We are a start-up that carries food from the kitchen to restaurant tables. Waiting staff lose much of each shift to walking, and three restaurants have agreed to run our first robots this season. We need a small indoor delivery robot: staff load it, choose a table on its screen, and it drives there alone. The guest, seated, lifts the lid and takes the food. What staff tell us about the first robots must be able to go into the next ones.

It carries tableware that the restaurants already use: an oval tray 600 by 430 mm, and on it a platter 384 by 284 mm with a roll-top cover. Floors are tile and carpet, with ramps and door strips, chairs close on both sides, and children about. Drinks will be spilled on it, and they must not reach anything electrical. Staff must be able to wheel it away by hand.

It charges at our existing dock, which gives 29.2 V and 4 A through two level contacts, 54 and 86 mm above the floor. The dock's infrared beacon is at 226 mm.

| Need | Target or limit |
|---|---|
| Robots a year | 60 |
| Load, anywhere on the tray's floor | 10 kg |
| Speed on the level | 1 m/s |
| Ramp, loaded | 1 in 12 |
| Door strip, loaded | 10 mm |
| Stop from full speed, dry floor | within 0.5 m |
| Push on a leg that it runs into | 50 N at most |
| Room to turn on the spot | 700 mm circle |
| Overall height | 800 mm at most |
| Height of the food | 500 to 650 mm |
| Mass, empty | 35 kg at most |
| Running time | 8 h, recharged within 8 h |
| Emergency stop | ISO 13850, at least 600 mm above the floor |

## Design

**Turning between chairs**

The tray is 600 long, so the 700 mm circle leaves 50 mm beyond each end. That fixes the turning point: it must lie near the tray's middle. I compare two drives. With the driven wheels at the rear, 135 mm behind the middle, the nose 256 ahead would swing on a radius of 391, a circle of 782. With them on the centre line the tray's own rim, 604 across, is the widest thing that turns. So I put two driven wheels at the middle, 360 apart, and four casters around them.

Each wheel is 165 in diameter, and 1 m/s is then 116 rpm. I plan for 30 kg empty and 40 kg loaded. The 1 in 12 ramp pulls back with 40 × 9.81 × 0.083 = 33 N, or 1.3 Nm a wheel. A hub motor rated at 3 Nm does that without gears. A gearmotor in line with the wheel would need the 90 mm between tyre and battery, and the springing has to go there.

**Keeping the tyres on the floor**

On a 10 mm door strip the front casters lift the chassis about 5 mm at the axle. Rigidly mounted wheels would hang in the air there, so each wheel runs on its own slide with 8 mm of travel up and down. Two springs press it down with 22 N each. With some 32 N of its own weight that makes 76 N on each tyre, and the casters keep some 140 N of the empty robot; I reckon with 138.

The slide is an aluminium carrier on two hardened 12 mm posts. The springs push on the posts' line and the tyre answers 46 mm further out: 44 N × 46 mm = 2.0 Nm, or 35 N at each end of the 57 mm bushes, both posts together. In plain bushes, at a friction of 0.2, that costs 14 N, a third of the spring force, before the tyre pulls at all. I take linear ball bushes. The posts also tie base plate and middle plate together.

The motor's stator stands on a fixed C45 axle clamped in the carrier, and the leads leave through its bore. With the whole loaded robot on one wheel, bending stays under 40 MPa. Hub and cover are turned aluminium on two 6003 bearings. The turning outer rings are pressed in and the inner rings slide on, with 0.2 mm of end float, so the bearings aren't clamped against each other.

**Three plates and one column**

The frame is three laser-cut plates on turned and sawn posts. A welded box would need a jig and would shut the electronics in; plates come off one at a time, and a changed hole is a changed file. The base plate is 5 mm steel, since weight that low steadies the robot. The middle plate, 4 mm aluminium, carries driver, computer and boards. The top plate, 6 mm aluminium, carries the column.

One 60 by 2 aluminium tube holds the tray. 100 N at the end of the tray's floor is 26 Nm, on a section modulus of 5,100 mm³: 5 MPa. Posts at the corners would stand in the way of wiping. The tray lifts off after four thumb nuts; the plate under it has its own screws, so the sensors there keep their aim.

**A skin for sixty a year**

Injection moulds for panels this size don't suit sixty robots that will change. A one-piece hood would have to be lifted over column and tray. I divide the skin into three wide panels and three narrow corner pods that repeat at 120 degrees. The two side shells are one part, and so are the two side skirts. The wide panels are vacuum-formed from 3 mm ABS. The pods, the corner skirts and the bumper's two halves have bosses, hollows and undercuts, so they are sintered in PA12 and painted. A shell drops over two pegs above and has two screws from below. A pod comes off after its two neighbouring shells, with the column in place.

**What it sees, and what it touches**

A laser scanner looks forward through the slot between skirt and shell, 113 above the floor. It can't see a stair edge or a low object, so a depth camera under the tray looks down at the floor ahead. Four sonars and four drop sensors also hang under the tray, and four infrared rangers look through the skirts.

The front skirt is the bumper. It slides 15 mm on two 6 mm rods and trips a switch after 1 mm. Its lip stands about 9 mm ahead of the screen's hood, so it touches first. The springs start at 7 N each and end at 17 N. Except at door strips, the robot slows to 0.15 m/s beside anything it senses; at 2 m/s² it then stops in 6 mm, or about 13 if the driver lags by 50 ms. With the 1 mm to the switch that leaves 1 of the 15; down a ramp, at 1.5 m/s², it would take 16. So the lag must be measured and the speed cut to suit.

**Current and drinks**

29.2 V at the dock means eight lithium iron phosphate cells: 25.6 V, and at 18 Ah 460 Wh. The pack sits low between the wheels and comes out downward through a hatch. The stop button has two separate contacts. One makes the driver brake and then opens the main relay; the other parts the motors from the driver. Without power each motor brakes into a resistor. A switch at the rear opens those loops so that staff can push the robot.

Each motor lead has a slack loop for the wheel's travel. Leads from the tray run down inside the column, and none crosses the scanner's view ahead.

A spill meets a sponge seal round the deck and sealant at the column's foot. What still gets past lands on the top plate, which has no windows and drips off beyond the boards. At the rear a gutter carries the drips past the controls.

**Building it**

Casters, slides, bumper and scanner go on the base plate, then the middle plate with its boards, then top plate, deck, column and tray plate. Pods and skirts follow. Wheels and battery go in from below. The battery can be changed without opening the skin; a wheel also needs its side shell off, because its leads are plugged in behind it. The shells go on last, then the tray.

**Against the brief**

- Load: not yet shown standing on a level floor. 10 kg at the end of the tray's floor tips with 98 × 148 = 14.5 Nm about casters that have swung inward; 138 × 114 = 15.7 Nm holds it, but only by 8% and on an estimated weight, so the robot must be weighed first. Missed in a stop at 2 m/s² with the 10 kg at the front of the tray's floor: load and braking tip with about 27 Nm against 138 × 140 = 19 Nm, and the rear casters lift. Braking at 1.5 m/s² down the ramp tips like 1.5 + 0.8 = 2.3 m/s² on the level, with about 31 Nm. The casters must stand further out, on a wider base; how far has to be worked out.
- Speed: met, 1 m/s at 116 rpm.
- Ramp: met on a dry floor, driven straight, 1.3 of 3 Nm. Going down, as its gyro shows, it brakes at 1.5 m/s² and stops in 0.33 m plus the reaction time. Loaded, that takes 60 + 33 = 93 N of the 106 N that dry tyres give; 2 m/s² would take 80 + 33 = 113 N. It needs a tyre friction of 33 / 152 = 0.22, which wet tile may not give. The changes may bring the loaded robot to 45 kg, which pulls back with 37 N, so stronger wheel springs must give the tyres more than 37 / 0.2 = 185 N; to be tested on a wet ramp. That takes 33 N off the casters, and 105 × 114 = 12.0 Nm no longer holds the standing load's 14.5, so the wider base must make up for it. There is no holding brake: without power the robot creeps down, at an estimated 0.2 m/s. A spring-applied 3 Nm brake must replace each wheel's resistor, with a hand release that staff can reach from outside. The hub has no room for it, so the wider base must make room beside the wheel.
- Door strip: missed from rest. The front casters carry about 118 N and need 20/15 of that, 157 N, to climb; dry tyres give 106. At 0.3 m/s the robot has 1.8 J against 1.2 J of lifting; to be tested. With the 10 kg at the front of the tray's floor the front casters carry 118 + 98 × 182/293 = 179 N, and lifting takes all 1.8 J. The tyres' push must then help, with up to 106 N × 20 mm = 2.1 J; to be tested too. The tyres can rise only 8 mm in their slides, so on the strip they also lift the chassis by 2. Stopped at a strip, the robot backs off and takes a run. To start from rest it needs larger front casters, to be sized together with the wider base. Strips and door frames are marked on its map: it keeps to 0.3 m/s there even beside the frame, but only with nobody near; otherwise it waits.
- Stop: met under power with the load in the middle, 0.25 m at 2 m/s² plus the reaction time. On wet tile at a friction of 0.2 it is about 0.7 m. Missed without power when loaded: the resistors brake with 68 N at 1 m/s and less as it slows, so 40 kg needs about 0.6 m. The 3 Nm brakes give 2 × 3 / 0.0825 = 73 N, or 0.28 m plus their delay, and 0.31 m at 45 kg.
- Push on a leg: met at the bumper, about 34 N at full stroke, provided the robot has already slowed. Missed if a leg steps out unsensed at 1 m/s: the stop takes 250 mm and the stroke is 15. How late a leg can be sensed, and what speed that allows near people, must be worked out. Missed elsewhere: corners, rear, the tray's overhang and the stop button's arm have no contact switch and rely on sensors. They need soft contact edges that stop the drive, on a base that carries them past the tray's rim, since the tray is lifted off and washed, and at the rear past the arm, which ends 273 from the middle; their depth has to be worked out. They must leave the dock contacts and the sensors' view clear.
- Turning circle: met, 604 mm. The wider base and the contact edges must stay inside the 700.
- Height: met, 712 mm shut and 733 with the lid open, its brim upright.
- Food height: met, 569 mm.
- Mass: 30 kg by estimate; to be weighed. The changes may add 5 kg at most.
- Running time: to be tested. 460 Wh over 8 h is 57 W; the electronics take up to 31 W. The two brakes would add some 20 W or more while it drives and leave 6 W at most for the motors, so their current must be cut back once they are open. Recharging: met, 18 Ah / 4 A = 4.5 h, or 6.4 h with the electronics drawing their 1.2 A.
- Dock: met, contacts at 54 and 86, receiver at 226.
- Tableware: met on size, but the tray needs four 6.6 mm holes; the restaurants must still be asked.
- Screen: fitted, but only about 280 above the floor, where standing staff must stoop. Whether it must go higher is a question for them.
- Emergency stop: met on colour and height, 612 mm. ISO 13850 asks for a yellow background behind the button, so the arm is painted yellow. With its top 20 mm under the tray's rim, at 562, the button would be safe from a dish passed over the rear, but 38 short. So the arm rises behind the rim and carries it 50 higher, which leaves 12 for casters that sink into carpet; a dish that strikes it only stops the robot. On a ramp the stopped robot still creeps until it has its brakes. The standard also asks for performance level c at least; that isn't shown yet and must be calculated for contacts, relays and driver.
- Spills: to be tested with water.
- Volume: no piece that we make needs an injection mould or a die.

One more weakness: a sideways push of about 27 N at the rim of the empty tray lifts the far casters (138 × 114 / 582). The robot then leans on its springs. Staff should push it at the column. The wider base must also hold against a leaning child.

The model that follows doesn't have these changes yet. It must not run among guests before base, wheel springs, brakes and contact edges are changed, its speed near people is worked out and the emergency stop's performance level is shown.

design.py (build123d, millimetres) builds the pieces and their assembly, and ends with product, the parts list, where each made piece names the folder of its shop programs. Its other words: bodies: what moves as one, the first standing still; joins: how the copies of a body hold; joints: a tree, each at 0 in the pose drawn; holds_by: the pair that keeps a setting, or hand, or load; stops: copies that meet at the end of a range; followers: pushed along until they touch; rolls: how it runs on the floor; springs: their two ends; cables: drawn only; order: each copy with the way it comes from, and how far; show: about six seconds of the product at work; along: threaded on before the wire is fixed; carries: the load of its use; yearly: how many are made in a year; spec: the ratings, loads, sizes and flows of such a product; drives: what moves each axis; tools: tool points with their payload; tolerances: datums, sizes and fits that matter, by piece. Part 1 of 4:

FILE: design.py
"""Tray robot for restaurants: a three-sided base on two sprung hub motors and four casters, with a column, a tray and a roll-top cover."""

import functools
import math

from build123d import *


SIDES = (1, -1)  # right, left
UP = (Align.CENTER, Align.CENTER, Align.MIN)
DOWN = (Align.CENTER, Align.CENTER, Align.MAX)
CLEAR = {3: 3.4, 4: 4.5, 5: 5.5, 6: 6.6}  # clearance holes, ISO 273
PITCH = {3: 0.5, 4: 0.7, 5: 0.8, 6: 1.0}
TIGHT = 0.02  # interference of a press fit
SUNK = 2.24  # head of an ISO 10642 screw, in diameters
INSERT_D, INSERT_L = 5, 8  # heat-set insert M4

# Skin. Three wide panels and three corner pods repeat about the column; the rear third follows the front ones
WALL = 3
PANEL_TURNS, POD_TURNS = (0, 120, -120), (60, -60, 180)
DOME_BACK = 231  # each panel is turned about an axis this far behind the column
DOME_R, DOME_BOW, DOME_WIDEST = 460, 432, 128
SHELL_Z, RIM_Z, RIM_R = 124, 322, 6
SHELL_HALF = (158, 153, 138)  # half width at foot, middle and rim
SEAM_R = 388  # inner edge of the side rims
BROW_INNER = (172, 140)  # inner edge of the front rim: how far ahead at its middle and at its ends
HOOD = [(110, 0, 0), (140, 0, 0), (170, 7, 5), (205, 19, 25), (238, 31, 52), (252, 30, 58), (280, 22, 68), (306, 17, 76), (322, 19, 78), (340, 21, 78)]  # z, rise above the dome, half width of the full rise
SURROUND_TIP, SURROUND_SHOULDER, SURROUND_FOOT, SURROUND_R = (131, 319), (104, 316), (88, 243), 28
CREASE_Z, CREASE_HALF, CREASE_DEPTH = 308, 98, 1.5  # the surround steps back above the screen
SCREEN_AT, SCREEN_TILT, SCREEN_SUNK = (-224.5, 279), 32, 5
SCREEN_WINDOW, SCREEN_GLASS, SCREEN_T = (102, 57), (106, 67), 6
SCREEN_HOLES = [(x, y) for x in (59, -59) for y in (18, -18)]
POD_R, POD_BOW, POD_HALF = 265, 498, (58, 34)  # crown at the foot, its bow, half width at foot and top
POD_FLANK = [(9, 6), (17, 18), (31.5, 25), (37, 32)]  # from the crown's edge, across and inward: bevel, light, channel floor, lip
POD_FLANK_INSIDE = [(-1, 3), (7, 8.2), (15, 20.2), (29.7, 27.4), (38, 38)]
POD_WALL, POD_FOOT_T, POD_BACK, SHOULDER_BACK, SHOULDER_HALF = 2.5, 3, 185, 204, 44
POD_SCREW, POD_INSERT, POD_PEG = (69, 187), (20, 202), 211  # a pod's two screws lie beside the deck, under the shells' rails
POD_LEDGE, POD_ARM_GAP, POD_PEG_L = (120, 13), 1.2, 7  # the ledge lies on the tab; the arm only steadies the pod by its peg, and stays clear of the middle plate
TAB_FRONT, TAB_EAR_R = [(33, -210), (44, -200)], 7
WING_T, WING_R, WING_HOLE_D, DRIVER_HOLE_D = 5, 8, 5.5, 11  # a shell stands on two pods' wings and is screwed to them from below
LIGHT_Z, LIGHT_W, LIGHT_T = (130, 308), 13, 4
LIGHT_END_PLAY = 1  # a guide stands on the foot of its seat and has this room at the top
LED_W, LED_T, LED_BACK, CHANNEL_T, LED_LEAD_Z, LED_HOLE_D = 8, 2, 7.5, 2, 245, 6  # a strip lies on the floor of a channel and shines out through its guide
CONTROLS = {"release": (261, 0, 22.4), "switch": (226, -7.5, 19.4), "receiver": (226, 0, 12.4), "breaker": (226, 7.5, 12.4), "socket": (156, 0, 16.4)}  # height, turn and hole in the rear pod
CONTROL_PANEL_T = 4
GUTTER_Z, GUTTER_FALL, GUTTER_BACK, GUTTER_T, GUTTER_LIP, DRAIN_X, DRAIN_D = 283, 8, 188, 2, 4, 69, 6  # the roof over those controls
SKIRT_Z, SKIRT_EDGE_Z, SKIRT_TOP, SKIRT_BEVEL, SKIRT_HALF = 40, 92, 104, 9, 155
CORNER_R, CORNER_BACK = 257, 224
CORNER_FLANK = ((57, -250.5), (87.5, -234))
CORNER_SCREW = (24, 233)
RETURN_ENDS = (68.5, 227), (81.3, 233.5)  # each return is cut back to a blunt land, above the caster and beside it
WINDOW_ALONG, WINDOW_W, WINDOW_Z, WINDOW_T = 21.5, 21, (44, 102), 1.5
NOSE_AHEAD, NOSE_Z = 7, 44  # the bumper stands ahead of the fixed shell and its hood, so that it trips first
NOSE_ROOT, NOSE_CORNER, NOSE_TIP, NOSE_BACK = (104, -221), (83, -248), -254, -188
SHELF_Z, SHELF_HALF, SHELF_BACK = 96, (106, 118), -170
LIP_T, LIP_PROUD, LIP_HALF, LIP_BACK = 8, 2, 112, -212
LIP_SCREWS = [(25, -233), (76, -227)]  # on each side
BLOCK_T, BLOCK_W, BLOCK_HOLE_R, BLOCK_TURN = 10, 26, 440, 17.5
SHELL_BLOCK_TURNS, SKIRT_BLOCK_TURNS = (BLOCK_TURN, -BLOCK_TURN), (14, 0, -14)
RAIL_HALF, RAIL_HOLE_D, RAIL_LEAD_IN, FRONT_PEG, SIDE_PEG = 137.5, 7.6, 0.8, (90, -167), (103, -153)
RAIL_STEP_X, RAIL_STEP_H = 118, 4.5  # each end of a rail bridges the ear of a pod's tab
GUARD_Z, GUARD_TURN = (SKIRT_TOP, 136), 15
DECK_CORNER, RECESS_R, RECESS_CORNER, RECESS_DEPTH, INSET_T = 184, 370, 153, 5, 2
DECK_SEAL_T = 1.4  # in a seam of 1
DECK_SCREWS, DECK_REST = [(x, y) for x in (45, -45) for y in (68, -68)], (40, -147)

# Frame
BASE_Z, BASE_T, PLATE_T, POST_L, POST_AF = 65, 5, 4, 112, 13
FLOOR = BASE_Z + BASE_T
MIDDLE_Z = FLOOR + POST_L
MIDDLE_TOP = MIDDLE_Z + PLATE_T
TOP_Z = MIDDLE_TOP + POST_L
TOP_T = 6
TOP = TOP_Z + TOP_T
DECK_Z = TOP + RECESS_DEPTH + WALL
BASE_R, BASE_CORNER, BASE_FRONT, BASE_TAB = 453, 222, -190, (60, 245)
BASE_TONGUE, BASE_SHOULDER = (72, -200), [(146, BASE_FRONT), (157, -183), (157, -150), (170, -150)]  # under the bumper's guides, and over each front caster
MIDDLE_SIDE, MIDDLE_CORNER = 168, 222
TOP_R, TOP_FRONT, TOP_CORNER, TONGUE = 415, 176, 182, [(30, -218), (44, -201), (75, -192)]  # the top plate is a roof: what seeps past the deck drips off beyond the boards
LOWER_POSTS = [(85, -100), (-85, -100), (50, 178), (-50, 178)]
UPPER_POSTS = [(108, -110), (-108, -110), (50, 150), (-50, 150)]
TAP_DEPTH = 16
CABLE_SLOTS = {"motor": ((98, 0), 22, 56), "front": ((90, -141), 32, 24), "rear": ((0, 168), 68, 30)}  # the first two on each side
LEADS = {  # place and diameter of each lead in those slots
    "motor": {"phases": (98, 18, 4.5), "encoder": (98, -16, 3.5)},
    "front": {"scanner": (81, -136, 4), "bumper": (88, -147, 2.5), "ranger": (99, -138, 2.5)},
    "rear": {
        "battery plus": (-19, 161, 4), "battery minus": (-28, 169, 4), "left ranger": (-15, 177, 2.5), "dock minus": (-6, 177, 3), "gauge": (-10, 160, 3),
        "socket": (1, 162, 4.5), "right ranger": (17, 177, 2.5), "dock plus": (27, 162, 3),
    },
}
GROMMET, COLUMN_GROMMET = (12, 6), (26, 20)  # hole and bore
GRIP_T, GRIP_LAP, GRIP_SLIT, GRIP_SQUEEZE = 2, 5, 1.5, 0.3

# Drive wheels and their springing
WHEEL_D, WHEEL_W, TRACK = 165, 45, 360
AXLE_Z = WHEEL_D / 2
WHEEL_X = (TRACK - WHEEL_W) / 2  # inner face of the tyre: the origin of all wheel pieces
HUB_D, HUB_BORE, HUB_STEP_D, HUB_FLOOR, HUB_FACE, HUB_END, HUB_RELIEF_D = 134, 116, 110, 35, 41, 48, 30
COVER_D, COVER_T, COVER_SPIGOT, COVER_START, BOSS_D = 133, 4, 6, -6, 44
COVER_PCD, COVER_SCREWS = 125, 6
BEARING_BORE, BEARING_D, BEARING_W, BEARING_Z = 17, 35, 10, (0.5, HUB_FLOOR)  # 6003
SEAL_D, SEAL_W = 30, 5
COLLAR_D, SEAT_D, SEAT_Z, AXLE_END, AXLE_BORE, AXLE_FLATS = 22, 20, 19, 44.5, 10, 15
END_FLOAT = 0.2  # keeps the two bearings from being clamped against each other
LEAD_SLOT_W, LEAD_SLOT_Z, LEAD_SEAL_L, AXLE_LEADS = 10, (4, 19.5), 12, {"phases": 2, "encoder": -2.4}
LEAD_Z, CLIP_R, SOCKET_R = 15.5, 19, 24  # in the motor the leads lie against the stator, clear of what turns
PILOT_D, PILOT_TAP_DEPTH = 18, 12  # a mandrel screwed into the axle's end leads the hub on, so that the magnets can't snap onto the teeth
KEY_W, KEY_L, KEY_DEPTH, KEY_Z = 6, 12, 3.5, 27  # DIN 6885 A
ROTOR_BORE, ROTOR_Z, STATOR_D, STATOR_Z = 104, (10.5, 30.5), 103, (11.5, 29.5)
YOKE_R, YOKE_T, COIL_L = 32, 3, 13  # inside radius and depth of the stator's yoke, which closes the flux from tooth to tooth
CARRIER_X, CARRIER_W, CARRIER_L, CARRIER_H, CARRIER_Z = 134, 32, 122, 60, 83
AXLE_START, FLAT_END = CARRIER_X - CARRIER_W / 2 - WHEEL_X, CARRIER_X + CARRIER_W / 2 - WHEEL_X
AXLE_SLOT_W, CLAMP_L, CLAMP_H, CLAMP_R, CLAMP_GAP = 17.1, 44, 20, 4, 1
CLAMP_SCREWS = [(x, y) for x in (9, -9) for y in (15.5, -15.5)]
GUIDE_Y, GUIDE_D, BUSH_D, BUSH_L, BUSH_SHOULDER_D = 45, 12, 21, 57, 16  # linear ball bushes LM12LUU
GUIDE_POSTS = [(s * CARRIER_X, s * y) for s in SIDES for y in (GUIDE_Y, -GUIDE_Y)]
TRAVEL, BUFFER_D, BUFFER_T, GUIDE_PLAY = 8, 28, 5, 0.4
SPRING_GUIDE_D, SPRING_SEAT_D, SPRING_SEAT_T = 16, 22, 2
SPRING_Z, SPRING_TOP = CARRIER_Z + CARRIER_H + BUFFER_T, MIDDLE_Z - SPRING_SEAT_T
SPRING_GUIDE_L = MIDDLE_Z - SPRING_Z - TRAVEL
WHEEL_SPRING = dict(wire=1.4, outer=20, active_coils=5, free_length=50, fitted_length=SPRING_TOP - SPRING_Z)  # 22 N as fitted: 76 N on each tyre, and 138 N of the empty robot on its casters
WELL_X, WELL_Y, WELL_BOSS_X, WELL_OPEN_Y = (151, 206), 88, 209, 28
FENDER, FENDER_T, FENDER_H, FENDER_FOOT_T = [(130, -90.5), (200, -90.5), (211.5, -70.5), (211.5, 8), (234, 8)], 3, 80, 4
FENDER_SCREWS = [(140, -99), (180, -99), (220, -36)]
CASTERS = [(s * 132, y) for y in (-158, 135) for s in SIDES]  # as far out as they can swivel inside the skirts
CASTER_D, CASTER_W, CASTER_TRAIL, CASTER_PLATE, CASTER_PLATE_T = 50, 18, 18, 50, 2
CASTER_SWEEP, CASTER_ROOM_Z = 40, CASTER_D + 2  # the room that a swivelling wheel needs at the skirts' lower edge
CASTER_HOLES = [(x, y) for x in (19, -19) for y in (19, -19)]

# Bumper
BUMP, ROD_X, ROD_Z, ROD_D, ROD_L = 15, 55, 79, 6, 90
SLIDE_Y, SLIDE_W, SLIDE_L, SLIDE_H = -170, 30, 60, 16
SLIDE_BORE = (7.6, 6.2)  # wider than high: struck at a corner, the bumper swings and doesn't jam
SLIDE_SCREWS = [(9.5, 24), (-9.5, 6)]
ROD_Y = SLIDE_Y + SLIDE_L / 2
BUMPER_SPRING = dict(wire=0.8, outer=9, active_coils=11, free_length=40, fitted_length=ROD_L - SLIDE_L)  # 7 N as fitted, 17 N at the stop
ROD_HEAD, SWITCH_L, PLUNGER_L, PLUNGER_OUT = 4.5, 28, 25, BUMP + 2
SWITCH_Y, EARS, EAR_T = ROD_Y + ROD_HEAD + PLUNGER_OUT + SWITCH_L / 2, (13, -13), 2.5
FOOT_D, FOOT_H = 10, 5  # self-adhesive rubber foot
BUMP_PAD = (LIP_SCREWS[0][0], BASE_TONGUE[1] - BUMP - FOOT_H, BASE_Z + BASE_T / 2)  # one on each side ends the stroke against the base plate

# Battery, sensors and boards
BATTERY, BATTERY_Y, SHEET_T, BEND_R = (135, 200, 80), 15, 1.5, 1.5
STRAP_YS, STRAP_W, STRAP_SCREW_X, STRAP_END_X, CRADLE_W, CRADLE_H = (-50, 80), 30, 82, 90, 110, 25
PAD_T, PAD_SQUEEZE, HATCH, CRADLE_PITCH = 8, 2.5, (140, 206), 85  # the battery comes out downward, through the base plate
SCANNER_Y, SCANNER_W, SCAN_Z = -137, 56, 113
SCANNER_HOLES = [(x, y) for x in (21.5, -21.5) for y in (21.5, -21.5)]
# A bracket under each corner of the tray plate carries a sonar, which looks level through open air, and a drop sensor.
# That sees the floor outside the tyre's track, 390 beyond the casters: the rear pair guards reversing, the front pair backs up the depth camera
BRACKET_AT, BRACKET_TURN, BRACKET_L, BRACKET_H, BRACKET_SCREWS = (125, -52), 14, 26, 22, [(11, 13), (-11, 13)]
SONAR, SONAR_Z, SONAR_PITCH = (36, 14, 20), -12, 22
DROP, DROP_TILT, DROP_ALONG, DROP_PITCH = (12, 20, 10), 45, 14, 11
# The depth camera beside them looks ahead and down. It sees the whole lane's floor from 0.5 to 1.8 m ahead of the axle: stair edges, and what is too low for the scanner
CAMERA_AT, CAMERA, CAMERA_TILT, CAMERA_ALONG, CAMERA_PITCH = (178, -60), (60, 18, 12), 45, 18, 20
CAMERA_BRACKET, CAMERA_FEET = (32, 20), [(9, 7), (-9, 7)]
TRAY_LEAD_D, CAMERA_LEAD_D, STOP_LEAD_D = 2.5, 3.5, 3
TRAY_SLOT, TRAY_SLOT_END_D, STOP_SLOT = (212, 18), 32, (9, 160)  # the leads lie in slots of the tray plate, under its mat, and run down the column
CONTACT, CONTACT_ZS, CONTACT_SCREW_X, CONTACT_SEAT, CONTACT_PAD_T = (70, 12, 6), (54, 86), 24, 252, 5
TERMINAL_T, BARREL_X, BARREL_L = 0.8, 8, 12
STANDOFF_L, BOARD_T = 14, 1.6
BOARD_Z = MIDDLE_Z + STANDOFF_L
POWER_AT, POWER_BOARD = (0, 96), (220, 80)
CONTROL_AT, CONTROL_BOARD = (0, -108), (130, 70)
COMPUTER_AT, COMPUTER_BOARD = (-149, -38), (72, 100)
BOARD_EDGE, BOARD_CORNER, BOARD_SPAN = 4.5, 3, 150
DRIVER_AT, DRIVER = (0, -8), (150, 97, 31)
DRIVER_HOLES = [(x, y) for x in (70, -70) for y in (41, -41)]
SPEAKER_AT, SPEAKER_HOLES = (176, -45), [(0, 31), (0, -31)]
GYRO_AT, GYRO_H, ANTENNA_AT = (140, 12), 12, (-128, 72)
POWER_PLUGS = {
    "battery": (-38, 32), "driver": (-38, -32), "stop A": (-11, 33), "stop B": (12, 33), "switch": (24, 33), "socket": (38, 33), "dock": (54, 33),
    "halt": (-15, -33), "computer": (12, -33), "control": (24, -33), "sense": (46, -33), "release": (-58, 24),
}
PHASE_PLUGS = {"from driver": (78, -26), "to motor": (78, 26)}  # one on each side
CONTROL_PLUGS = {"supply": (48, 29), "sense": (2, 29), "receiver": (-16, 29), "gauge": (-32, 29), "can": (-46, 29), "limit": (-12, -29)}
SENSOR_PLUGS = {  # one on each side
    "rear ranger": (58, 19), "side light": (58, 7), "front light": (58, -3), "front ranger": (58, -15), "bumper": (50, -29),
    "front sonar": (38, -29), "front drop": (24, -29), "rear sonar": (38, -20), "rear drop": (24, -20),
}

# Column, tray and cover
TRAY_Z, TRAY_T, TRAY_RIM_Z, TRAY_FLOOR, TRAY_RIM = 549, 2.5, 582, (262, 182), (300, 214)
TRAY_PEGS = [(x, y) for x in (61, -61) for y in (69, -69)]
TRAY_NUT_HEAD, TRAY_NUT_NECK, TRAY_PEG_D, TRAY_PEG_L, TRAY_NUT_DEPTH = (12, 2.5), (6, 5), 3, 10, 6.5  # DIN 466 M3 with a blind thread
TRAY_WASHER, MAT_T, MAT_LAP = (11, 1.8), 1, 3
CROSS_PITCH, CROSSES, CROSS_BARS, DOT_D, DOT_PITCH = 27, 24, [(6, 30), (13, 8)], 3, 18
HAND_SLOT, HAND_SLOT_R, HAND_BEAD_W, HAND_BEAD_H = (76, 20), 8, 3, 1.5
TRAY_PLATE, TRAY_PLATE_R, TRAY_PLATE_T, TRAY_TAIL = (200, 140), 120, 4, [(60, 140), (28, 176)]
PLATE_SCREWS = [(x, y) for x in (62, -62) for y in (45, -45)]
# The stop button stands upright on an arm behind the tray's rim, where it is seen and struck from above
STOP_Y, STOP_Z, STOP_HOLE = 248, 587, 22.4
ARM_W, ARM_ROOT, ARM_KNEE, ARM_Z, ARM_DEPTH, ARM_SCREWS = 50, 118, 212, 537, (18, 36), [(x, y) for x in (18, -18) for y in (126, 167)]
FLANGE_T, FLANGE_D, FLANGE_PCD, FLANGE_BORE, TUBE_D, TUBE_WALL = 6, 120, 100, 40, 60, 2
TUBE_SEAT_D, TUBE_SEAT = TUBE_D + 0.3, 2  # the recess in each flange that centres the tube for welding
FLANGE_HOLES = [(FLANGE_PCD / 2 * c, FLANGE_PCD / 2 * s) for c, s in ((1, 0), (0, 1), (-1, 0), (0, -1))]
MAT_Z = TRAY_Z - MAT_T
COLUMN_TOP = MAT_Z - TRAY_PLATE_T
TUBE_L = COLUMN_TOP - TOP - 2 * (FLANGE_T - TUBE_SEAT)
SLEEVE_FULL, SLEEVE_DRAFT, SLEEVE_GLUE = {"front": 3.5, "rear": 2.7}, 3, 0.15
SLEEVE = [(TOP + WALL + SLEEVE_GLUE, 87, 113), (410, 90, 115), (COLUMN_TOP - 1.2, 86, 110)]  # z, half width, half depth
SLEEVE_TUCK, SLEEVE_TUCK_H = 6, 45  # it rounds in at its foot
PLATTER, PLATTER_WELL, PLATTER_FOOT, PLATTER_Z = (384, 284), (316, 196), (250, 116), (566, 584)
BRIM, BRIM_R, BRIM_PLAY, BEAD_H = (378, 274), 8, 1, 3  # the cover stands inside a bead on the platter's rim
PIVOT_Z, LID_R, LID_HALF, LID_CORNER, COVER_WALL, LID_OPEN = 596, 114, 177, 32, 2.5, 90


# Outlines


class Via(tuple):
    """A point that an arc passes through, between two corners of an outline."""


def outline(points, plane=Plane.XY):
    """A closed sketch through corners, with an arc wherever a Via stands between two."""
    ring = [*points, points[0]]
    with BuildSketch(plane) as sketch:
        with BuildLine():
            for k, (a, b) in enumerate(zip(ring, ring[1:])):
                if isinstance(b, Via):
                    ThreePointArc(a, tuple(b), ring[k + 2])
                elif not isinstance(a, Via):
                    Line(a, b)
        make_face()
    return sketch.sketch


def mirrored(points):
    """The left half of an outline whose right half is given."""
    return [type(p)((-p[0], p[1])) for p in reversed(points)]


def turned(point, angle):
    c, s = math.cos(math.radians(angle)), math.sin(math.radians(angle))
    return type(point)((point[0] * c - point[1] * s, point[0] * s + point[1] * c))


def both(points):
    return [(s * x, y) for s in SIDES for x, y in points]


def shifted(points, by):
    return [(x + by[0], y + by[1]) for x, y in points]


def about_dome(radius, angle):
    return (radius * math.sin(math.radians(angle)), DOME_BACK - radius * math.cos(math.radians(angle)))


def arc_across(radius, half):
    """An arc about the panel's axis, from x = -half to half."""
    x, y = about_dome(radius, math.degrees(math.asin(half / radius)))
    return [(-x, y), Via(about_dome(radius, 0)), (x, y)]


def bowed_side(radius, corner):
    """A long side of the three-sided plan: an arc that ends where it meets the short sides."""
    return arc_across(radius, about_dome(radius, 60 - math.degrees(math.acos((corner + DOME_BACK / 2) / radius)))[0])


def straight_side(side, corner):
    half = (corner - side / 2) / math.cos(math.radians(30))
    return [(-half, -side), (half, -side)]


def three_sided(side, front=None):
    return [*(front or side), *(turned(p, a) for a in PANEL_TURNS[1:] for p in side)]


def board_holes(size, at=(0, 0)):
    """At the corners, and halfway along a long board."""
    columns = (*SIDES, 0) if size[0] > BOARD_SPAN else SIDES
    return shifted([(x * (size[0] / 2 - BOARD_EDGE), y * (size[1] / 2 - BOARD_EDGE)) for x in columns for y in SIDES], at)


def through(rows, z, column):
    """One column of a table of rows, read at the height z on a smooth curve."""
    k = max(i for i in range(len(rows) - 1) if i == 0 or rows[i][0] <= z)
    rates = [(b[column] - a[column]) / (b[0] - a[0]) for a, b in zip(rows, rows[1:])]
    slopes = [rates[0], *(2 * p * q / (p + q) if p * q > 0 else 0 for p, q in zip(rates, rates[1:])), rates[-1]]
    step = rows[k + 1][0] - rows[k][0]
    t = (z - rows[k][0]) / step
    return (1 - t) ** 2 * ((1 + 2 * t) * rows[k][column] + t * step * slopes[k]) + t * t * ((3 - 2 * t) * rows[k + 1][column] + (t - 1) * step * slopes[k + 1])


def parabola(rows, z, column):
    """The same for three rows, on one bow."""
    return sum(row[column] * math.prod((z - other[0]) / (row[0] - other[0]) for other in rows if other is not row) for row in rows)


def turned_part(profile):
    """A solid of revolution about z from (radius, z) corners."""
    with BuildPart() as part:
        revolve(outline(profile, Plane.XZ), Axis.Z)
    return part.part


DOME_AXIS = Axis((0, DOME_BACK, 0), (0, 0, 1))
DOME_PLANE = Plane((0, DOME_BACK, 0), x_dir=(0, -1, 0), z_dir=(-1, 0, 0))  # radius across, height up
SWEEP = 28  # half the angle over which a panel's body is turned


def about_dome_axis(profile):
    with BuildPart() as part:
        revolve(profile.rotate(DOME_AXIS, -SWEEP), DOME_AXIS, 2 * SWEEP)
    return part.part


# Shells


def dome_radius(z, inset=0):
    return DOME_R - DOME_BOW + math.sqrt((DOME_BOW - inset) ** 2 - (z - DOME_WIDEST) ** 2)


@functools.cache
def side_body(inset, foot=SHELL_Z - 6):
    top, middle = RIM_Z - inset, (foot + RIM_Z) / 2
    with BuildSketch() as profile:
        add(outline([(280, foot), (dome_radius(foot, inset), foot), Via((dome_radius(middle, inset), middle)), (dome_radius(top, inset), top), (280, top)]))
        fillet(profile.vertices().group_by(Axis.Y)[-1].sort_by(Axis.X)[-1], RIM_R - inset)
    return about_dome_axis(DOME_PLANE * profile.sketch)


def hood_front(x, z):
    """How far ahead of the column the front shell's face lies: the dome, and on it the hood that carries the screen."""
    full = through(HOOD, z, 2)
    edge = SHELL_HALF[0] + (SHELL_HALF[2] - SHELL_HALF[0]) * ((z - SHELL_Z) / (RIM_Z - SHELL_Z)) ** 2
    t = min(max((abs(x) - full) / (edge + 6 - full), 0), 1)
    return math.sqrt(dome_radius(z) ** 2 - x * x) - DOME_BACK + through(HOOD, z, 1) * (1 - t * t) ** 2


def hood_inside(x, z, inset):
    """The same for the surface that lies so far behind the face, square to it."""
    u, v = x, z
    for _ in range(4):
        normal = Vector(hood_front(u - 0.5, v) - hood_front(u + 0.5, v), 1, hood_front(u, v - 0.5) - hood_front(u, v + 0.5)).normalized() * inset
        u, v = x + normal.X, z + normal.Z
    return hood_front(u, v) - normal.Y


@functools.cache
def front_body(inset, foot=SHELL_Z - 6, top=RIM_Z):
    with BuildPart() as part:
        for z in range(88, 341, 14):
            with BuildSketch(Plane.XY.offset(z)):
                with BuildLine():
                    face = Spline(*[(x, -hood_inside(x, z, inset)) for x in range(-180, 181, 20)])
                    Polyline(face @ 1, (180, -100), (-180, -100), face @ 0)
                make_face()
        loft()
        with Locations((0, 0, foot)):
            Box(400, 600, top - inset - foot, align=UP, mode=Mode.INTERSECT)
        if inset < RIM_R:
            fillet(part.edges().group_by(Axis.Z)[-1].sort_by(Axis.Y)[0], RIM_R - inset)
    return part.part


SHELL_EDGE = [(SHELL_HALF[0], SHELL_Z), Via((SHELL_HALF[1], (SHELL_Z + RIM_Z) / 2)), (SHELL_HALF[2], RIM_Z - RIM_R), (SHELL_HALF[2], RIM_Z + 5)]
SIDE_SEAM = arc_across(SEAM_R, RAIL_HALF)
FRONT_SEAM = [(-RAIL_HALF, -BROW_INNER[1]), Via((0, -BROW_INNER[0])), (RAIL_HALF, -BROW_INNER[1])]


def trimmed_shell(body, seam):
    with BuildPart() as part:
        add(body(0))
        add(body(WALL, SHELL_Z - 10), mode=Mode.SUBTRACT)
        extrude(outline(SHELL_EDGE + mirrored(SHELL_EDGE), Plane.XZ), amount=300, dir=(0, -1, 0), mode=Mode.INTERSECT)
        behind = [(-170, seam[0][1]), *seam, (170, seam[2][1]), (170, 0), (-170, 0)]
        extrude(outline(behind, Plane.XY.offset(RIM_Z - 15)), amount=20, dir=(0, 0, 1), mode=Mode.SUBTRACT)
    return part.part


def make_side_shell():
    return trimmed_shell(side_body, SIDE_SEAM)


def surround_outline(grow=0):
    corners = [SURROUND_FOOT, SURROUND_TIP, SURROUND_SHOULDER]
    with BuildSketch() as sketch:
        add(outline(corners + mirrored(corners)))
        fillet(sketch.vertices().group_by(Axis.Y)[0], SURROUND_R)
        fillet(sketch.vertices().group_by(Axis.Y)[-1], 1.6)  # the tips keep the cutter's radius
        if grow:
            offset(amount=grow)
    return sketch.sketch


def make_front_shell():
    with BuildPart() as part:
        add(trimmed_shell(front_body, FRONT_SEAM))
        extrude(Plane.XZ * surround_outline(), amount=300, dir=(0, -1, 0), mode=Mode.SUBTRACT)
    return part.part


SCREEN_PLANE = Plane((0, *SCREEN_AT), x_dir=(1, 0, 0), z_dir=(0, -math.cos(math.radians(SCREEN_TILT)), math.sin(math.radians(SCREEN_TILT))))
SCREEN_SEAT = SCREEN_PLANE.offset(-SCREEN_SUNK)


def make_screen_surround():
    """Lies flush in the front shell's window, and is bonded to its back by a flange."""
    with BuildPart() as backing:
        extrude(Plane.XZ * surround_outline(6), amount=300, dir=(0, -1, 0))
        split(bisect_by=Plane.XY.offset(SURROUND_SHOULDER[1] - 1), keep=Keep.BOTTOM)
        add(front_body(WALL + 0.1), mode=Mode.INTERSECT)
    with BuildPart() as crease:
        band = [(CREASE_HALF, CREASE_Z), (CREASE_HALF + 8, RIM_Z)]
        extrude(outline(band + mirrored(band), Plane.XZ), amount=300, dir=(0, -1, 0))
        with Locations((0, CREASE_DEPTH)):
            add(front_body(0), mode=Mode.SUBTRACT)
    with BuildPart() as part:
        extrude(Plane.XZ * surround_outline(-0.4), amount=300, dir=(0, -1, 0))
        add(front_body(0), mode=Mode.INTERSECT)
        add(crease.part, mode=Mode.SUBTRACT)
        add(backing.part)
        add(front_body(RIM_R, SHELL_Z, RIM_Z + RIM_R), mode=Mode.SUBTRACT)
        with BuildSketch(SCREEN_SEAT):
            RectangleRounded(128, 60, 5)
        extrude(amount=-SCREEN_T)
        with BuildSketch(SCREEN_SEAT):
            Rectangle(SCREEN_GLASS[0] + 0.6, SCREEN_GLASS[1] + 0.6)
        extrude(amount=-20, mode=Mode.SUBTRACT)
        with BuildSketch(SCREEN_SEAT.offset(-1)):
            RectangleRounded(*SCREEN_WINDOW, 3)
        extrude(amount=15, taper=-12, mode=Mode.SUBTRACT)
        with Locations(SCREEN_SEAT.offset(-SCREEN_T)), Locations(*SCREEN_HOLES):
            Cylinder(2, 5, align=UP, mode=Mode.SUBTRACT)
    return part.part


RAIL_H = RIM_Z - WALL - TOP
SIDE_RAIL_BACK = arc_across(410, RAIL_HALF)
FRONT_RAIL_BACK = [(-RAIL_HALF, -151), Via((0, -193)), (RAIL_HALF, -151)]


def rail(seam, back, peg):
    """Bonded under a shell's rim; it stands on the top plate, over two pegs."""
    with BuildPart() as part:
        extrude(outline([*seam, *back[::-1]]), amount=RAIL_H, dir=(0, 0, 1))
        with Locations(Rot(X=180)), Locations(*both([(peg[0], -peg[1])])):
            CounterSinkHole(RAIL_HOLE_D / 2, RAIL_HOLE_D / 2 + RAIL_LEAD_IN, RAIL_H, 90)
        with Locations(*both([(RAIL_HALF, peg[1])])):
            Box(2 * (RAIL_HALF - RAIL_STEP_X), 100, RAIL_STEP_H, align=UP, mode=Mode.SUBTRACT)
    return part.part


def make_side_rail():
    return rail(SIDE_SEAM, SIDE_RAIL_BACK, SIDE_PEG)


def make_front_rail():
    return rail(FRONT_SEAM, FRONT_RAIL_BACK, FRONT_PEG)


BONDED_R = DOME_R - WALL - 0.14  # of what is bonded inside a panel


def make_shell_block():
    """Bonded inside a shell or skirt while it is screwed to its place on the frame, so that the holes agree; it has an insert for a screw from below."""
    edge = shifted(arc_across(BONDED_R, BLOCK_W / 2), (0, BLOCK_HOLE_R - DOME_BACK))
    with BuildPart() as part:
        with BuildSketch() as sketch:
            add(outline([edge[0], Via(edge[1]), edge[2], (9, 9), (-9, 9)]))
            fillet(sketch.vertices().group_by(Axis.Y)[-1], 4)
            Circle(INSERT_D / 2, mode=Mode.SUBTRACT)
        extrude(amount=BLOCK_T, dir=(0, 0, 1))
    return part.part


def make_wheel_guard():
    """Bonded inside a side shell; it keeps fingers out of the scanner's gap where the tyre runs close behind it."""
    outside, inside = ([about_dome(r, -GUARD_TURN), Via(about_dome(r, 0)), about_dome(r, GUARD_TURN)] for r in (BONDED_R, BONDED_R - WALL))
    with BuildPart() as part:
        extrude(outline(outside + inside[::-1], Plane.XY.offset(GUARD_Z[0])), amount=GUARD_Z[1] - GUARD_Z[0], dir=(0, 0, 1))
    return part.part


# Corner pods with their lights


def pod_edge(z):
    """The edge of the pod's crown at a height, and how far out the crown's middle lies."""
    crown = POD_R - POD_BOW + math.sqrt(POD_BOW**2 - (z - SHELL_Z) ** 2)
    half = POD_HALF[0] + (POD_HALF[1] - POD_HALF[0]) * ((z - SHELL_Z) / (RIM_Z - SHELL_Z)) ** 2
    return (half, -math.sqrt(crown**2 - half**2)), crown


def along_pod(section, z0, z1):
    with BuildPart() as part:
        loft([outline(section(z), Plane.XY.offset(z)).face() for z in (z0 + (z1 - z0) * k / 6 for k in range(7))])
    return part.part


def pod_outside(z):
    edge, crown = pod_edge(z)
    right = [edge, *shifted(POD_FLANK, edge)]
    return [*right, *mirrored(right), Via((0, -crown))]


def pod_inside(z):
    edge, crown = pod_edge(z)
    right = shifted(POD_FLANK_INSIDE, edge)
    return [*right, *mirrored(right), Via((0, POD_WALL - crown))]


def light_point(z, along, inward):
    """A point of the right flank's light: along it from the middle, and inward from its face."""
    a, b = (Vector(p) for p in POD_FLANK[:2])
    way = (b - a).normalized()
    point = Vector(pod_edge(z)[0]) + (a + b) / 2 + way * along + Vector(-way.Y, way.X) * inward
    return (point.X, point.Y)


def light_bar(width, front, back, z0, z1):
    return along_pod(lambda z: [light_point(z, s * width / 2, d) for s, d in ((-1, front), (1, front), (1, back), (-1, back))], z0, z1)


TAB_TOP, TAB_SCREWS, POD_INSERTS = TOP + PLATE_T, *(both([(x, -y)]) for x, y in (POD_SCREW, POD_INSERT))
WING_AT = turned(about_dome(BLOCK_HOLE_R, -BLOCK_TURN), 60)


@functools.cache
def pod_body():
    foot_edge = pod_edge(SHELL_Z)[0]
    rail_end = [turned((-SHELL_HALF[2] - 0.5, y), 60) for y in (-100, -220)]
    with BuildPart() as part:
        add(along_pod(pod_outside, SHELL_Z, RIM_Z))
        add(along_pod(pod_inside, SHELL_Z + POD_FOOT_T, DECK_Z - WALL), mode=Mode.SUBTRACT)
        with Locations((0, -POD_BACK, TAB_TOP)):
            Box(*POD_LEDGE, RIM_Z - TAB_TOP, align=(Align.CENTER, Align.MAX, Align.MIN))
        hollow = [(-POD_BACK - 4, TOP), (-POD_BACK - 4, DECK_Z - WALL), (-SHOULDER_BACK - 2, RIM_Z - POD_WALL), (-216, RIM_Z - POD_WALL), (-223, TOP)]
        extrude(outline(hollow, Plane.YZ), amount=SHOULDER_HALF - 8, both=True, mode=Mode.SUBTRACT)
        with Locations(*[(x, y, TAB_TOP) for x, y in POD_INSERTS]):
            Cylinder(5.5, RIM_Z - TAB_TOP - 1, align=UP)
            Cylinder(INSERT_D / 2, INSERT_L + 1, align=UP, mode=Mode.SUBTRACT)
        slope = [(-POD_BACK + 1, DECK_Z), (-POD_BACK - 1, DECK_Z), (-SHOULDER_BACK - 2, RIM_Z + 1), (-POD_BACK + 1, RIM_Z + 1)]
        extrude(outline(slope, Plane.YZ), amount=100, both=True, mode=Mode.SUBTRACT)
        for s in SIDES:
            notch = [(s * SHOULDER_HALF, DECK_Z), (s * 100, DECK_Z), (s * 100, RIM_Z + 1), (s * (SHOULDER_HALF - 4), RIM_Z + 1)]
            extrude(outline(notch, Plane.XZ), amount=300, dir=(0, -1, 0), mode=Mode.SUBTRACT)
            room = [(s * x, y) for x, y in (*rail_end, (140, -100))]
            extrude(outline(room, Plane.XY.offset(TOP - 1)), amount=30, dir=(0, 0, 1), mode=Mode.SUBTRACT)
            tip = shifted([turned((WING_R, 0), a) for a in (-35, 40, 115)], WING_AT)
            wing = [*shifted([(10, 38), (10, 16), (15, 19), (30, 26), (35, 32)], foot_edge), tip[0], Via(tip[1]), tip[2]]
            extrude(outline(wing if s > 0 else mirrored(wing), Plane.XY.offset(SHELL_Z)), amount=WING_T, dir=(0, 0, 1))
            with Locations((s * WING_AT[0], WING_AT[1], SHELL_Z)):
                Cylinder(WING_HOLE_D / 2, WING_T, align=UP, mode=Mode.SUBTRACT)
        with Locations((0, -POD_PEG + 9, MIDDLE_TOP + POD_ARM_GAP)):
            Box(20, pod_edge(MIDDLE_TOP)[1] - POD_PEG + 7.5, 5, align=(Align.CENTER, Align.MAX, Align.MIN))
        with Locations((0, -POD_PEG, MIDDLE_TOP + POD_ARM_GAP)):
            add(turned_part([(0, 0), (4, 0), (4, 1 - POD_PEG_L), (3, -POD_PEG_L), (0, -POD_PEG_L)]))
    return part.part


def make_pod_tab():
    """Screwed under a pod's shoulder on the bench. Its ears are screwed onto the top plate, clear of the deck, so the pod comes off once its two neighbouring shells are off."""
    ear = shifted([turned((TAB_EAR_R, 0), a) for a in (-60, 45, 150)], TAB_SCREWS[0])
    right = [*TAB_FRONT, ear[0], Via(ear[1]), ear[2], (POD_SCREW[0] - TAB_EAR_R - 2, -POD_SCREW[1])]
    with BuildPart() as part:
        extrude(outline(right + mirrored(right)), amount=PLATE_T, dir=(0, 0, 1))
        with Locations(*down_at(TAB_SCREWS, PLATE_T), *up_at(POD_INSERTS, 0)):
            CounterSinkHole(CLEAR[4] / 2, SUNK * 2, PLATE_T, 90)
    return part.part


LED_Z = (LIGHT_Z[0] + 8, LIGHT_Z[1] - 14)


def make_light_pod():
    channel = light_bar(LIGHT_W + 2 * CHANNEL_T, 1.5, LED_BACK + CHANNEL_T, SHELL_Z + POD_FOOT_T / 2, DECK_Z - WALL / 2)  # runs into the pod's foot and roof
    guide_seat = light_bar(LIGHT_W + 0.26, -1.5, LIGHT_T + 0.1, *LIGHT_Z)
    strip_seat = light_bar(LED_W + 2, 0, LED_BACK, LED_Z[0] - 2, LED_Z[1] + 2)
    front, back = (Vector(*light_point(LED_LEAD_Z, 0, inward), LED_LEAD_Z) for inward in (LIGHT_T, LED_BACK))
    with BuildPart() as lead_hole:
        with Locations(Plane(back, z_dir=back - front)):
            Cylinder(LED_HOLE_D / 2, 4 * CHANNEL_T)
    with BuildPart() as part:
        add(pod_body())
        add([channel, channel.mirror(Plane.YZ)])
        for cut in (guide_seat, strip_seat, lead_hole.part):
            add([cut, cut.mirror(Plane.YZ)], mode=Mode.SUBTRACT)
    return part.part


def control_plane(name):
    """The spot face for one of the controls on the rear pod, square to its crown."""
    z, turn, _ = CONTROLS[name]
    lean = math.asin((z - SHELL_Z) / POD_BOW)
    face = Plane((0, -pod_edge(z)[1], z), x_dir=(1, 0, 0), z_dir=(0, -math.cos(lean), math.sin(lean)))
    return Plane(Rot(Z=turn) * face.location).offset(-1)


def gutter_level(x):
    return GUTTER_Z - abs(x) * math.tan(math.radians(GUTTER_FALL))


def gable(low, high):
    """A layer between two heights over the gutter's floor, which falls from the middle to both sides."""
    edge = [(x, gutter_level(x)) for x in (-100, 0, 100)]
    with BuildPart() as part:
        extrude(outline(shifted(edge, (0, low)) + shifted(edge[::-1], (0, high)), Plane.XZ), amount=300, dir=(0, -1, 0))
    return part.part


def gutter_plan(z):
    """It runs in the middle of the pod's wall, and reaches in under the top plate's tongue."""
    edge, crown = pod_edge(z)
    wall = shifted([((a + u) / 2, (b + v) / 2) for (a, b), (u, v) in zip([(0, 0), *POD_FLANK], POD_FLANK_INSIDE[:-1])], edge)
    right = [*wall, (wall[-1][0], -GUTTER_BACK)]
    return [*right, *mirrored(right), Via((0, POD_WALL / 2 - crown))]


def make_service_pod():
    """Its gutter catches what drips off the top plate, and drains it out into the two channels, away from the controls."""
    with BuildPart() as pool:
        with Locations((0, -GUTTER_BACK - GUTTER_T)):
            Box(2 * DRAIN_X + DRAIN_D + 1, POD_R, RIM_Z, align=(Align.CENTER, Align.MAX, Align.MIN))
        add(gable(0, GUTTER_LIP + 1), mode=Mode.INTERSECT)
    with BuildPart() as part:
        add(along_pod(gutter_plan, GUTTER_Z - 20, GUTTER_Z + 10))
        add(gable(-GUTTER_T, GUTTER_LIP), mode=Mode.INTERSECT)
        add(pool.part, mode=Mode.SUBTRACT)
        add(pod_body())
        with Locations(Plane.XZ.offset(GUTTER_BACK + 15)), Locations(*both([(DRAIN_X, gutter_level(DRAIN_X) + DRAIN_D / 2 - 0.7)])):
            Cylinder(DRAIN_D / 2, 20, align=UP, mode=Mode.SUBTRACT)
        for name, (*_, hole) in CONTROLS.items():
            with Locations(control_plane(name)):
                Cylinder(hole / 2 + 7, CONTROL_PANEL_T, align=DOWN)
                Cylinder(hole / 2 + 5, 3, align=UP, mode=Mode.SUBTRACT)
                Cylinder(hole / 2, 12, mode=Mode.SUBTRACT)
    return part.part


def make_right_light_guide():
    return light_bar(LIGHT_W, 0, LIGHT_T, LIGHT_Z[0], LIGHT_Z[1] - LIGHT_END_PLAY)


def make_left_light_guide():
    with BuildPart() as part:
        add(mirror(make_right_light_guide(), Plane.YZ, mode=Mode.PRIVATE))
    return part.part


def make_right_led_strip():
    return light_bar(LED_W, LED_BACK - LED_T, LED_BACK - 0.04, *LED_Z)


def make_left_led_strip():
    with BuildPart() as part:
        add(mirror(make_right_led_strip(), Plane.YZ, mode=Mode.PRIVATE))
    return part.part


# Skirts and bumper


def skirt_body(inset, foot, top):
    """The skirt's wall with its bevelled top edge, as a solid."""
    bevel = math.atan2(SKIRT_BEVEL, SKIRT_TOP - SKIRT_EDGE_Z)
    edge = SKIRT_EDGE_Z - inset * math.tan(bevel / 2)
    profile = [(330, foot), (DOME_R - inset, foot), (DOME_R - inset, edge), (DOME_R - inset - (top - edge) * math.tan(bevel), top), (330, top)]
    return about_dome_axis(outline(profile, DOME_PLANE))


def make_side_skirt():
    with BuildPart() as part:
        add(skirt_body(0, SKIRT_Z, SKIRT_TOP))
        add(skirt_body(WALL, SKIRT_Z - 1, SKIRT_TOP + 1), mode=Mode.SUBTRACT)
        with Locations((0, -180, SKIRT_Z - 5)):
            Box(2 * SKIRT_HALF, 140, 80, align=UP, mode=Mode.INTERSECT)
    return part.part


FLANK_WAY = (Vector(CORNER_FLANK[1]) - Vector(CORNER_FLANK[0])).normalized()


def corner_plan(inset, along, crown, back):
    """The corner skirt's plan: crown, flanks, and short returns that run beside the next skirt."""
    inward = Vector(-FLANK_WAY.Y, FLANK_WAY.X) * inset
    start = Vector(CORNER_FLANK[0]) + FLANK_WAY * along + inward
    end = Vector(CORNER_FLANK[1]) - FLANK_WAY * 1.6 * inset + inward
    right = [(start.X, start.Y), (end.X, end.Y), (end.X + (end.Y + back) * math.tan(math.radians(60)), -back)]
    return [*right, *mirrored(right), Via((0, inset - crown))]


def window_plane(side):
    at = Vector(CORNER_FLANK[0]) + FLANK_WAY * WINDOW_ALONG
    return Plane((side * at.X, at.Y, 0), x_dir=(FLANK_WAY.X, side * FLANK_WAY.Y, 0), z_dir=(side * FLANK_WAY.Y, -FLANK_WAY.X, 0)).offset(-WINDOW_T + 0.4)


def window_outline():
    right = [(WINDOW_W / 2, WINDOW_Z[0]), (WINDOW_W / 2, WINDOW_Z[1] - 6), (WINDOW_W / 2 - 6, WINDOW_Z[1])]
    return outline(right + mirrored(right))


RANGER_AT = (-3, 82)  # on the window


@functools.cache
def make_corner_skirt():
    with BuildPart() as part:
        for inset, foot, back, mode in ((0, SKIRT_Z, CORNER_BACK, Mode.ADD), (WALL, SKIRT_Z - 1, CORNER_BACK - 1, Mode.SUBTRACT)):
            levels = ((foot, 0, CORNER_R), (SKIRT_EDGE_Z - inset / 2, 0, CORNER_R), (SKIRT_TOP - inset, 16, CORNER_R - SKIRT_BEVEL))
            loft([outline(corner_plan(inset, along, crown, back), Plane.XY.offset(z)).face() for z, along, crown in levels], ruled=True, mode=mode)
        with Locations((0, -CORNER_BACK)):
            for (half, ahead), top in zip(RETURN_ENDS, (SKIRT_TOP - WALL, CASTER_ROOM_Z)):
                Box(2 * half, 2 * (ahead - CORNER_BACK), top, align=UP, mode=Mode.SUBTRACT)
        lug = [(CORNER_SCREW[0] + 8, 3.5 - CORNER_R), (CORNER_SCREW[0] + 8, -CORNER_BACK - 2)]
        extrude(outline([*lug, *mirrored(lug), Via((0, 1.5 - CORNER_R))], Plane.XY.offset(FLOOR)), amount=BLOCK_T, dir=(0, 0, 1))
        with Locations(*[(x, -y, FLOOR) for x, y in both([CORNER_SCREW])]):
            Cylinder(INSERT_D / 2, BLOCK_T, align=UP, mode=Mode.SUBTRACT)
        for s in SIDES:
            with BuildSketch(window_plane(s)):
                add(window_outline())
                offset(amount=0.3, kind=Kind.INTERSECTION)
            extrude(amount=3, mode=Mode.SUBTRACT)
            with Locations(window_plane(s)), Locations((s * RANGER_AT[0], RANGER_AT[1])):
                Box(9, 15, 3, align=DOWN, mode=Mode.SUBTRACT)
        with Locations(*both([turned(CASTERS[0], -POD_TURNS[0])])):  # a caster's wheel swings under the return
            Cylinder(CASTER_SWEEP, CASTER_ROOM_Z, align=UP, mode=Mode.SUBTRACT)
    return part.part


def make_dock_skirt():
    with BuildPart() as part:
        add(make_corner_skirt())
        for z in CONTACT_ZS:
            with Locations(Plane.XZ.offset(CONTACT_SEAT)), Locations((0, z)):
                Box(CONTACT[0] + 6, CONTACT[1] + 4, CONTACT_PAD_T, align=DOWN)
                Box(2 * BARREL_X + 10, 10, CONTACT_PAD_T, align=DOWN, mode=Mode.SUBTRACT)  # here the terminal lies on the bare contact
                Box(CONTACT[0] + 0.6, CONTACT[1] + 0.6, 8, align=UP, mode=Mode.SUBTRACT)
                with GridLocations(2 * CONTACT_SCREW_X, 0, 2, 1):
                    Cylinder(CLEAR[4] / 2, CONTACT_PAD_T, align=DOWN, mode=Mode.SUBTRACT)
    return part.part


def make_dock_contact():
    with BuildPart() as part:
        with BuildSketch():
            RectangleRounded(*CONTACT[:2], 2)
            with GridLocations(CONTACT_SCREW_X, 0, 3, 1):
                Circle(2, mode=Mode.SUBTRACT)
        extrude(amount=CONTACT[2])
    return part.part


def make_ring_terminal():
    with BuildPart() as part:
        with BuildSketch():
            Circle(4)
            Rectangle(BARREL_X + 2.5, 5, align=(Align.MIN, Align.CENTER))
            Circle(2.15, mode=Mode.SUBTRACT)
        extrude(amount=-TERMINAL_T)
        with Locations((BARREL_X, 0)):
            Cylinder(2.2, BARREL_L, align=DOWN)
    return part.part


def make_skirt_window():
    """Of black acrylic that lets infrared through."""
    with BuildPart() as part:
        extrude(window_outline(), amount=WINDOW_T, dir=(0, 0, 1))
    return part.part

def nose_plan(grow, back):
    """The nose, from its root in the skirt round its front."""
    way = (Vector(NOSE_ROOT) - Vector(NOSE_CORNER)).normalized()
    corner = Vector(NOSE_CORNER) + Vector(0.55, -0.95) * grow
    root = corner + way * (back - corner.Y) / way.Y
    right = [(corner.X, corner.Y), (root.X, root.Y)]
    return [*right, *mirrored(right), Via((0, NOSE_TIP - grow))]


def nose_body(inset):
    foot, back = NOSE_Z - bool(inset), SHELF_BACK + bool(inset)
    right = [(SKIRT_HALF - inset, foot), (SKIRT_HALF - inset, SKIRT_TOP + 1), (SHELF_HALF[1] + inset / 2 + 1, SKIRT_TOP + 1 - inset), (SHELF_HALF[0] + inset / 2, SHELF_Z - inset)]
    with BuildPart() as snout:
        extrude(outline(nose_plan(-inset, NOSE_ROOT[1] + 9), Plane.XY.offset(foot)), amount=SHELF_Z - inset - foot, dir=(0, 0, 1))
        fillet(snout.edges().filter_by(Axis.Z).group_by(Axis.Y)[0], 8 - inset)
        if not inset:
            fillet(snout.faces().sort_by(Axis.Z)[-1].edges().sort_by(Axis.Y)[:-1], 3)
    with BuildPart() as part:
        with Locations((0, -NOSE_AHEAD)):
            add(skirt_body(inset, foot, SKIRT_TOP - inset))
        extrude(outline(right + mirrored(right), Plane.XZ.offset(-back)), amount=100, dir=(0, -1, 0), mode=Mode.INTERSECT)
        add(snout.part)
    return part.part


ROD_SEAT_Y = ROD_Y - ROD_L


@functools.cache
def make_right_nose():
    """Half of the front skirt, which slides back as the bumper."""
    with BuildPart() as part:
        add(nose_body(0))
        add(nose_body(WALL), mode=Mode.SUBTRACT)
        split(bisect_by=Plane.YZ.offset(0.2))
        with Locations((SKIRT_HALF, NOSE_BACK, SKIRT_TOP - WALL)):  # only the shelf runs on over the base plate
            Box(4 * WALL, 30, SKIRT_TOP, align=(Align.CENTER, Align.MIN, Align.MAX), mode=Mode.SUBTRACT)
        with Locations((SKIRT_HALF, NOSE_BACK - BUMP, FLOOR + 2)):  # room for the base plate and the caster at the end of the stroke
            Box(4 * WALL, 30, SKIRT_TOP, align=(Align.CENTER, Align.MIN, Align.MAX), mode=Mode.SUBTRACT)
        with Locations((0, SCANNER_Y - BUMP)):
            Box(SCANNER_W + 6, SCANNER_W + 3, SKIRT_TOP, align=UP, mode=Mode.SUBTRACT)
        with Locations((*BUMP_PAD[:2], BASE_Z - 6)):  # the seat of the rubber stop
            Box(FOOT_D + 2, BUMP_PAD[1] - LIP_SCREWS[0][1], SHELF_Z - BASE_Z + 5, align=(Align.CENTER, Align.MAX, Align.MIN))
        with Locations(*[(x, y, NOSE_Z) for x, y in LIP_SCREWS]):
            Cylinder(5.5, SHELF_Z - NOSE_Z - 1, align=UP)
            Cylinder(INSERT_D / 2, INSERT_L + 2, align=UP, mode=Mode.SUBTRACT)
        with Locations((ROD_X, ROD_SEAT_Y, ROD_Z - 7)):
            Box(14, 16, SHELF_Z - ROD_Z + 6, align=(Align.CENTER, Align.MAX, Align.MIN))
            Box(3, 19.5, SHELF_Z - ROD_Z + 4.5, align=(Align.CENTER, Align.MAX, Align.MIN))
        with Locations(Plane.XZ.offset(-ROD_SEAT_Y)), Locations((ROD_X, ROD_Z)):
            Cylinder(3, 12, align=UP, mode=Mode.SUBTRACT)
        with Locations((*about_dome(BLOCK_HOLE_R, BLOCK_TURN), NOSE_Z)):  # the way to the front shell's screw
            Cylinder(DRIVER_HOLE_D / 2, SKIRT_TOP, align=UP, mode=Mode.SUBTRACT)
    return part.part


def make_left_nose():
    with BuildPart() as part:
        add(mirror(make_right_nose(), Plane.YZ, mode=Mode.PRIVATE))
    return part.part


def make_nose_cap():
    """Shuts the way to a screw of the front shell; its bead snaps under the bumper's wall."""
    r = DRIVER_HOLE_D / 2
    bead = [(r - 0.1, -WALL), (r + 0.3, -WALL - 0.5), (r - 0.4, -WALL - 2.5), (r - 0.9, -WALL - 2.5)]
    return turned_part([(0, 0.5), (r, 0.5), (r + 1, 0), (r - 0.1, 0), *bead, (r - 0.9, -0.5), (0, -0.5)])


def make_lip():
    plan = nose_plan(LIP_PROUD, NOSE_ROOT[1] + 1)
    right = [*plan[:2], (LIP_HALF, NOSE_ROOT[1] + 5), (LIP_HALF, LIP_BACK)]
    with BuildPart() as part:
        with BuildSketch() as sketch:
            add(outline([*right, *mirrored(right), plan[-1]]))
            fillet(sketch.vertices().group_by(Axis.Y)[0], 8)
            with Locations(*both(LIP_SCREWS)):
                Circle(CLEAR[4] / 2, mode=Mode.SUBTRACT)
        extrude(amount=LIP_T, dir=(0, 0, 1))
    return part.part


# Deck and column


DECK_SIDE = bowed_side(SEAM_R - 1, DECK_CORNER)
DECK_FRONT = straight_side(BROW_INNER[1] + 2.4, DECK_CORNER)
DECK_PLAN = three_sided(DECK_SIDE, [DECK_FRONT[0], Via((0, 1 - BROW_INNER[0])), DECK_FRONT[1]])
DECK_HOLE_D = FLANGE_D + 4


def recess(grow):
    """The deck's recess, with sides at 45 degrees; grown by the wall it is the deck's underside."""
    floor, side = TOP + WALL - grow, grow * math.tan(math.radians(22.5))
    with BuildPart() as part:
        levels = ((floor, side - RECESS_DEPTH), (floor + RECESS_DEPTH + 1, side + 1))
        loft([outline(three_sided(bowed_side(RECESS_R + d, RECESS_CORNER + d)), Plane.XY.offset(z)).face() for z, d in levels], ruled=True)
    return part.part


def make_deck():
    with BuildPart() as part:
        extrude(outline(DECK_PLAN, Plane.XY.offset(DECK_Z - WALL)), amount=WALL, dir=(0, 0, 1))
        add(recess(WALL))
        add(recess(0), mode=Mode.SUBTRACT)
        with Locations((0, 0, TOP)):
            Cylinder(DECK_HOLE_D / 2, 20, mode=Mode.SUBTRACT)
            with Locations(*DECK_SCREWS):
                Cylinder(CLEAR[4] / 2, 20, mode=Mode.SUBTRACT)
    return part.part


def make_deck_seal():
    """Stuck round the deck's edge; shells and pods squeeze it by 30%."""
    with BuildPart() as part:
        with BuildSketch():
            add(outline(DECK_PLAN))
            offset(amount=DECK_SEAL_T)
            add(outline(DECK_PLAN), mode=Mode.SUBTRACT)
        extrude(amount=WALL, dir=(0, 0, 1))
    return part.part


def sleeve_points(half, z, inset):
    """One half of the column's section at a height, from side to side: a full ellipse that leans in from the joint."""
    low = max(1 - (z - SLEEVE[0][0]) / SLEEVE_TUCK_H, 0)
    tuck, slope = SLEEVE_TUCK * low**3, 3 * SLEEVE_TUCK / SLEEVE_TUCK_H * low**2
    a, b, n = parabola(SLEEVE, z, 1) - tuck, parabola(SLEEVE, z, 2) - tuck, SLEEVE_FULL[half]
    lean, way = math.tan(math.radians(SLEEVE_DRAFT)), -1 if half == "front" else 1

    def point(turn):
        c, s = math.cos(math.radians(turn)), math.sin(math.radians(turn))
        r = (abs(c / a) ** n + abs(s / b) ** n) ** (-1 / n)
        return Vector(r * c * (1 - lean * r * s / a), way * r * s)

    points = []
    for turn in range(0, 181, 10):
        along = (point(turn + 0.1) - point(turn - 0.1)).normalized()
        p = point(turn) + Vector(-along.Y, along.X) * way * inset * math.hypot(1, slope)
        points.append((p.X, p.Y if turn % 180 else 0))
    return points


def sleeve_body(half, inset, past=0):
    """With past, it runs on beyond both ends and the joint."""
    z0, z1, way = SLEEVE[0][0] - past, SLEEVE[-1][0] + past, 1 if half == "front" else -1
    with BuildPart() as part:
        for k in range(11):
            z = z0 + (z1 - z0) * (k / 10) ** 1.6
            with BuildSketch(Plane.XY.offset(z)):
                with BuildLine():
                    face = Spline(*sleeve_points(half, z, inset))
                    flare = Vector(past * math.tan(math.radians(SLEEVE_DRAFT)), way * past)
                    Polyline(face @ 0, *([face @ 0 + flare, face @ 1 + Vector(-flare.X, flare.Y)] if past else []), face @ 1)
                make_face()
        loft()
    return part.part


def sleeve_half(half):
    with BuildPart() as part:
        add(sleeve_body(half, 0))
        add(sleeve_body(half, WALL, 2), mode=Mode.SUBTRACT)
        Box(200, SLEEVE_GLUE, COLUMN_TOP, align=UP, mode=Mode.SUBTRACT)
    return part.part


def make_front_sleeve():
    return sleeve_half("front")


def make_rear_sleeve():
    return sleeve_half("rear")


def sleeve_plan(z, inset):
    """The column's section in arcs, for plates that fit in it or round it."""
    points = sleeve_points("rear", z, inset)[:-1] + sleeve_points("front", z, inset)[:0:-1]
    return outline([Via(p) if k % 2 else p for k, p in enumerate(points)])


def make_deck_inset():
    with BuildPart() as part:
        with BuildSketch():
            add(outline(three_sided(bowed_side(RECESS_R - RECESS_DEPTH - 0.5, RECESS_CORNER - RECESS_DEPTH - 0.5))))
            add(sleeve_plan(SLEEVE[0][0] + INSET_T, -0.8), mode=Mode.SUBTRACT)
        extrude(amount=INSET_T, dir=(0, 0, 1))
    return part.part


# Bought tableware


def along_ellipse(a, b, distances):
    """Turns at which an ellipse has run so far from the middle of its long side."""
    quarter = Edge.make_ellipse(a, b, start_angle=0, end_angle=90)
    points = [quarter.position_at(1 - abs(d) / quarter.length) for d in distances]
    return [math.atan2(p.Y / b, math.copysign(p.X, d) / a) for p, d in zip(points, distances)]
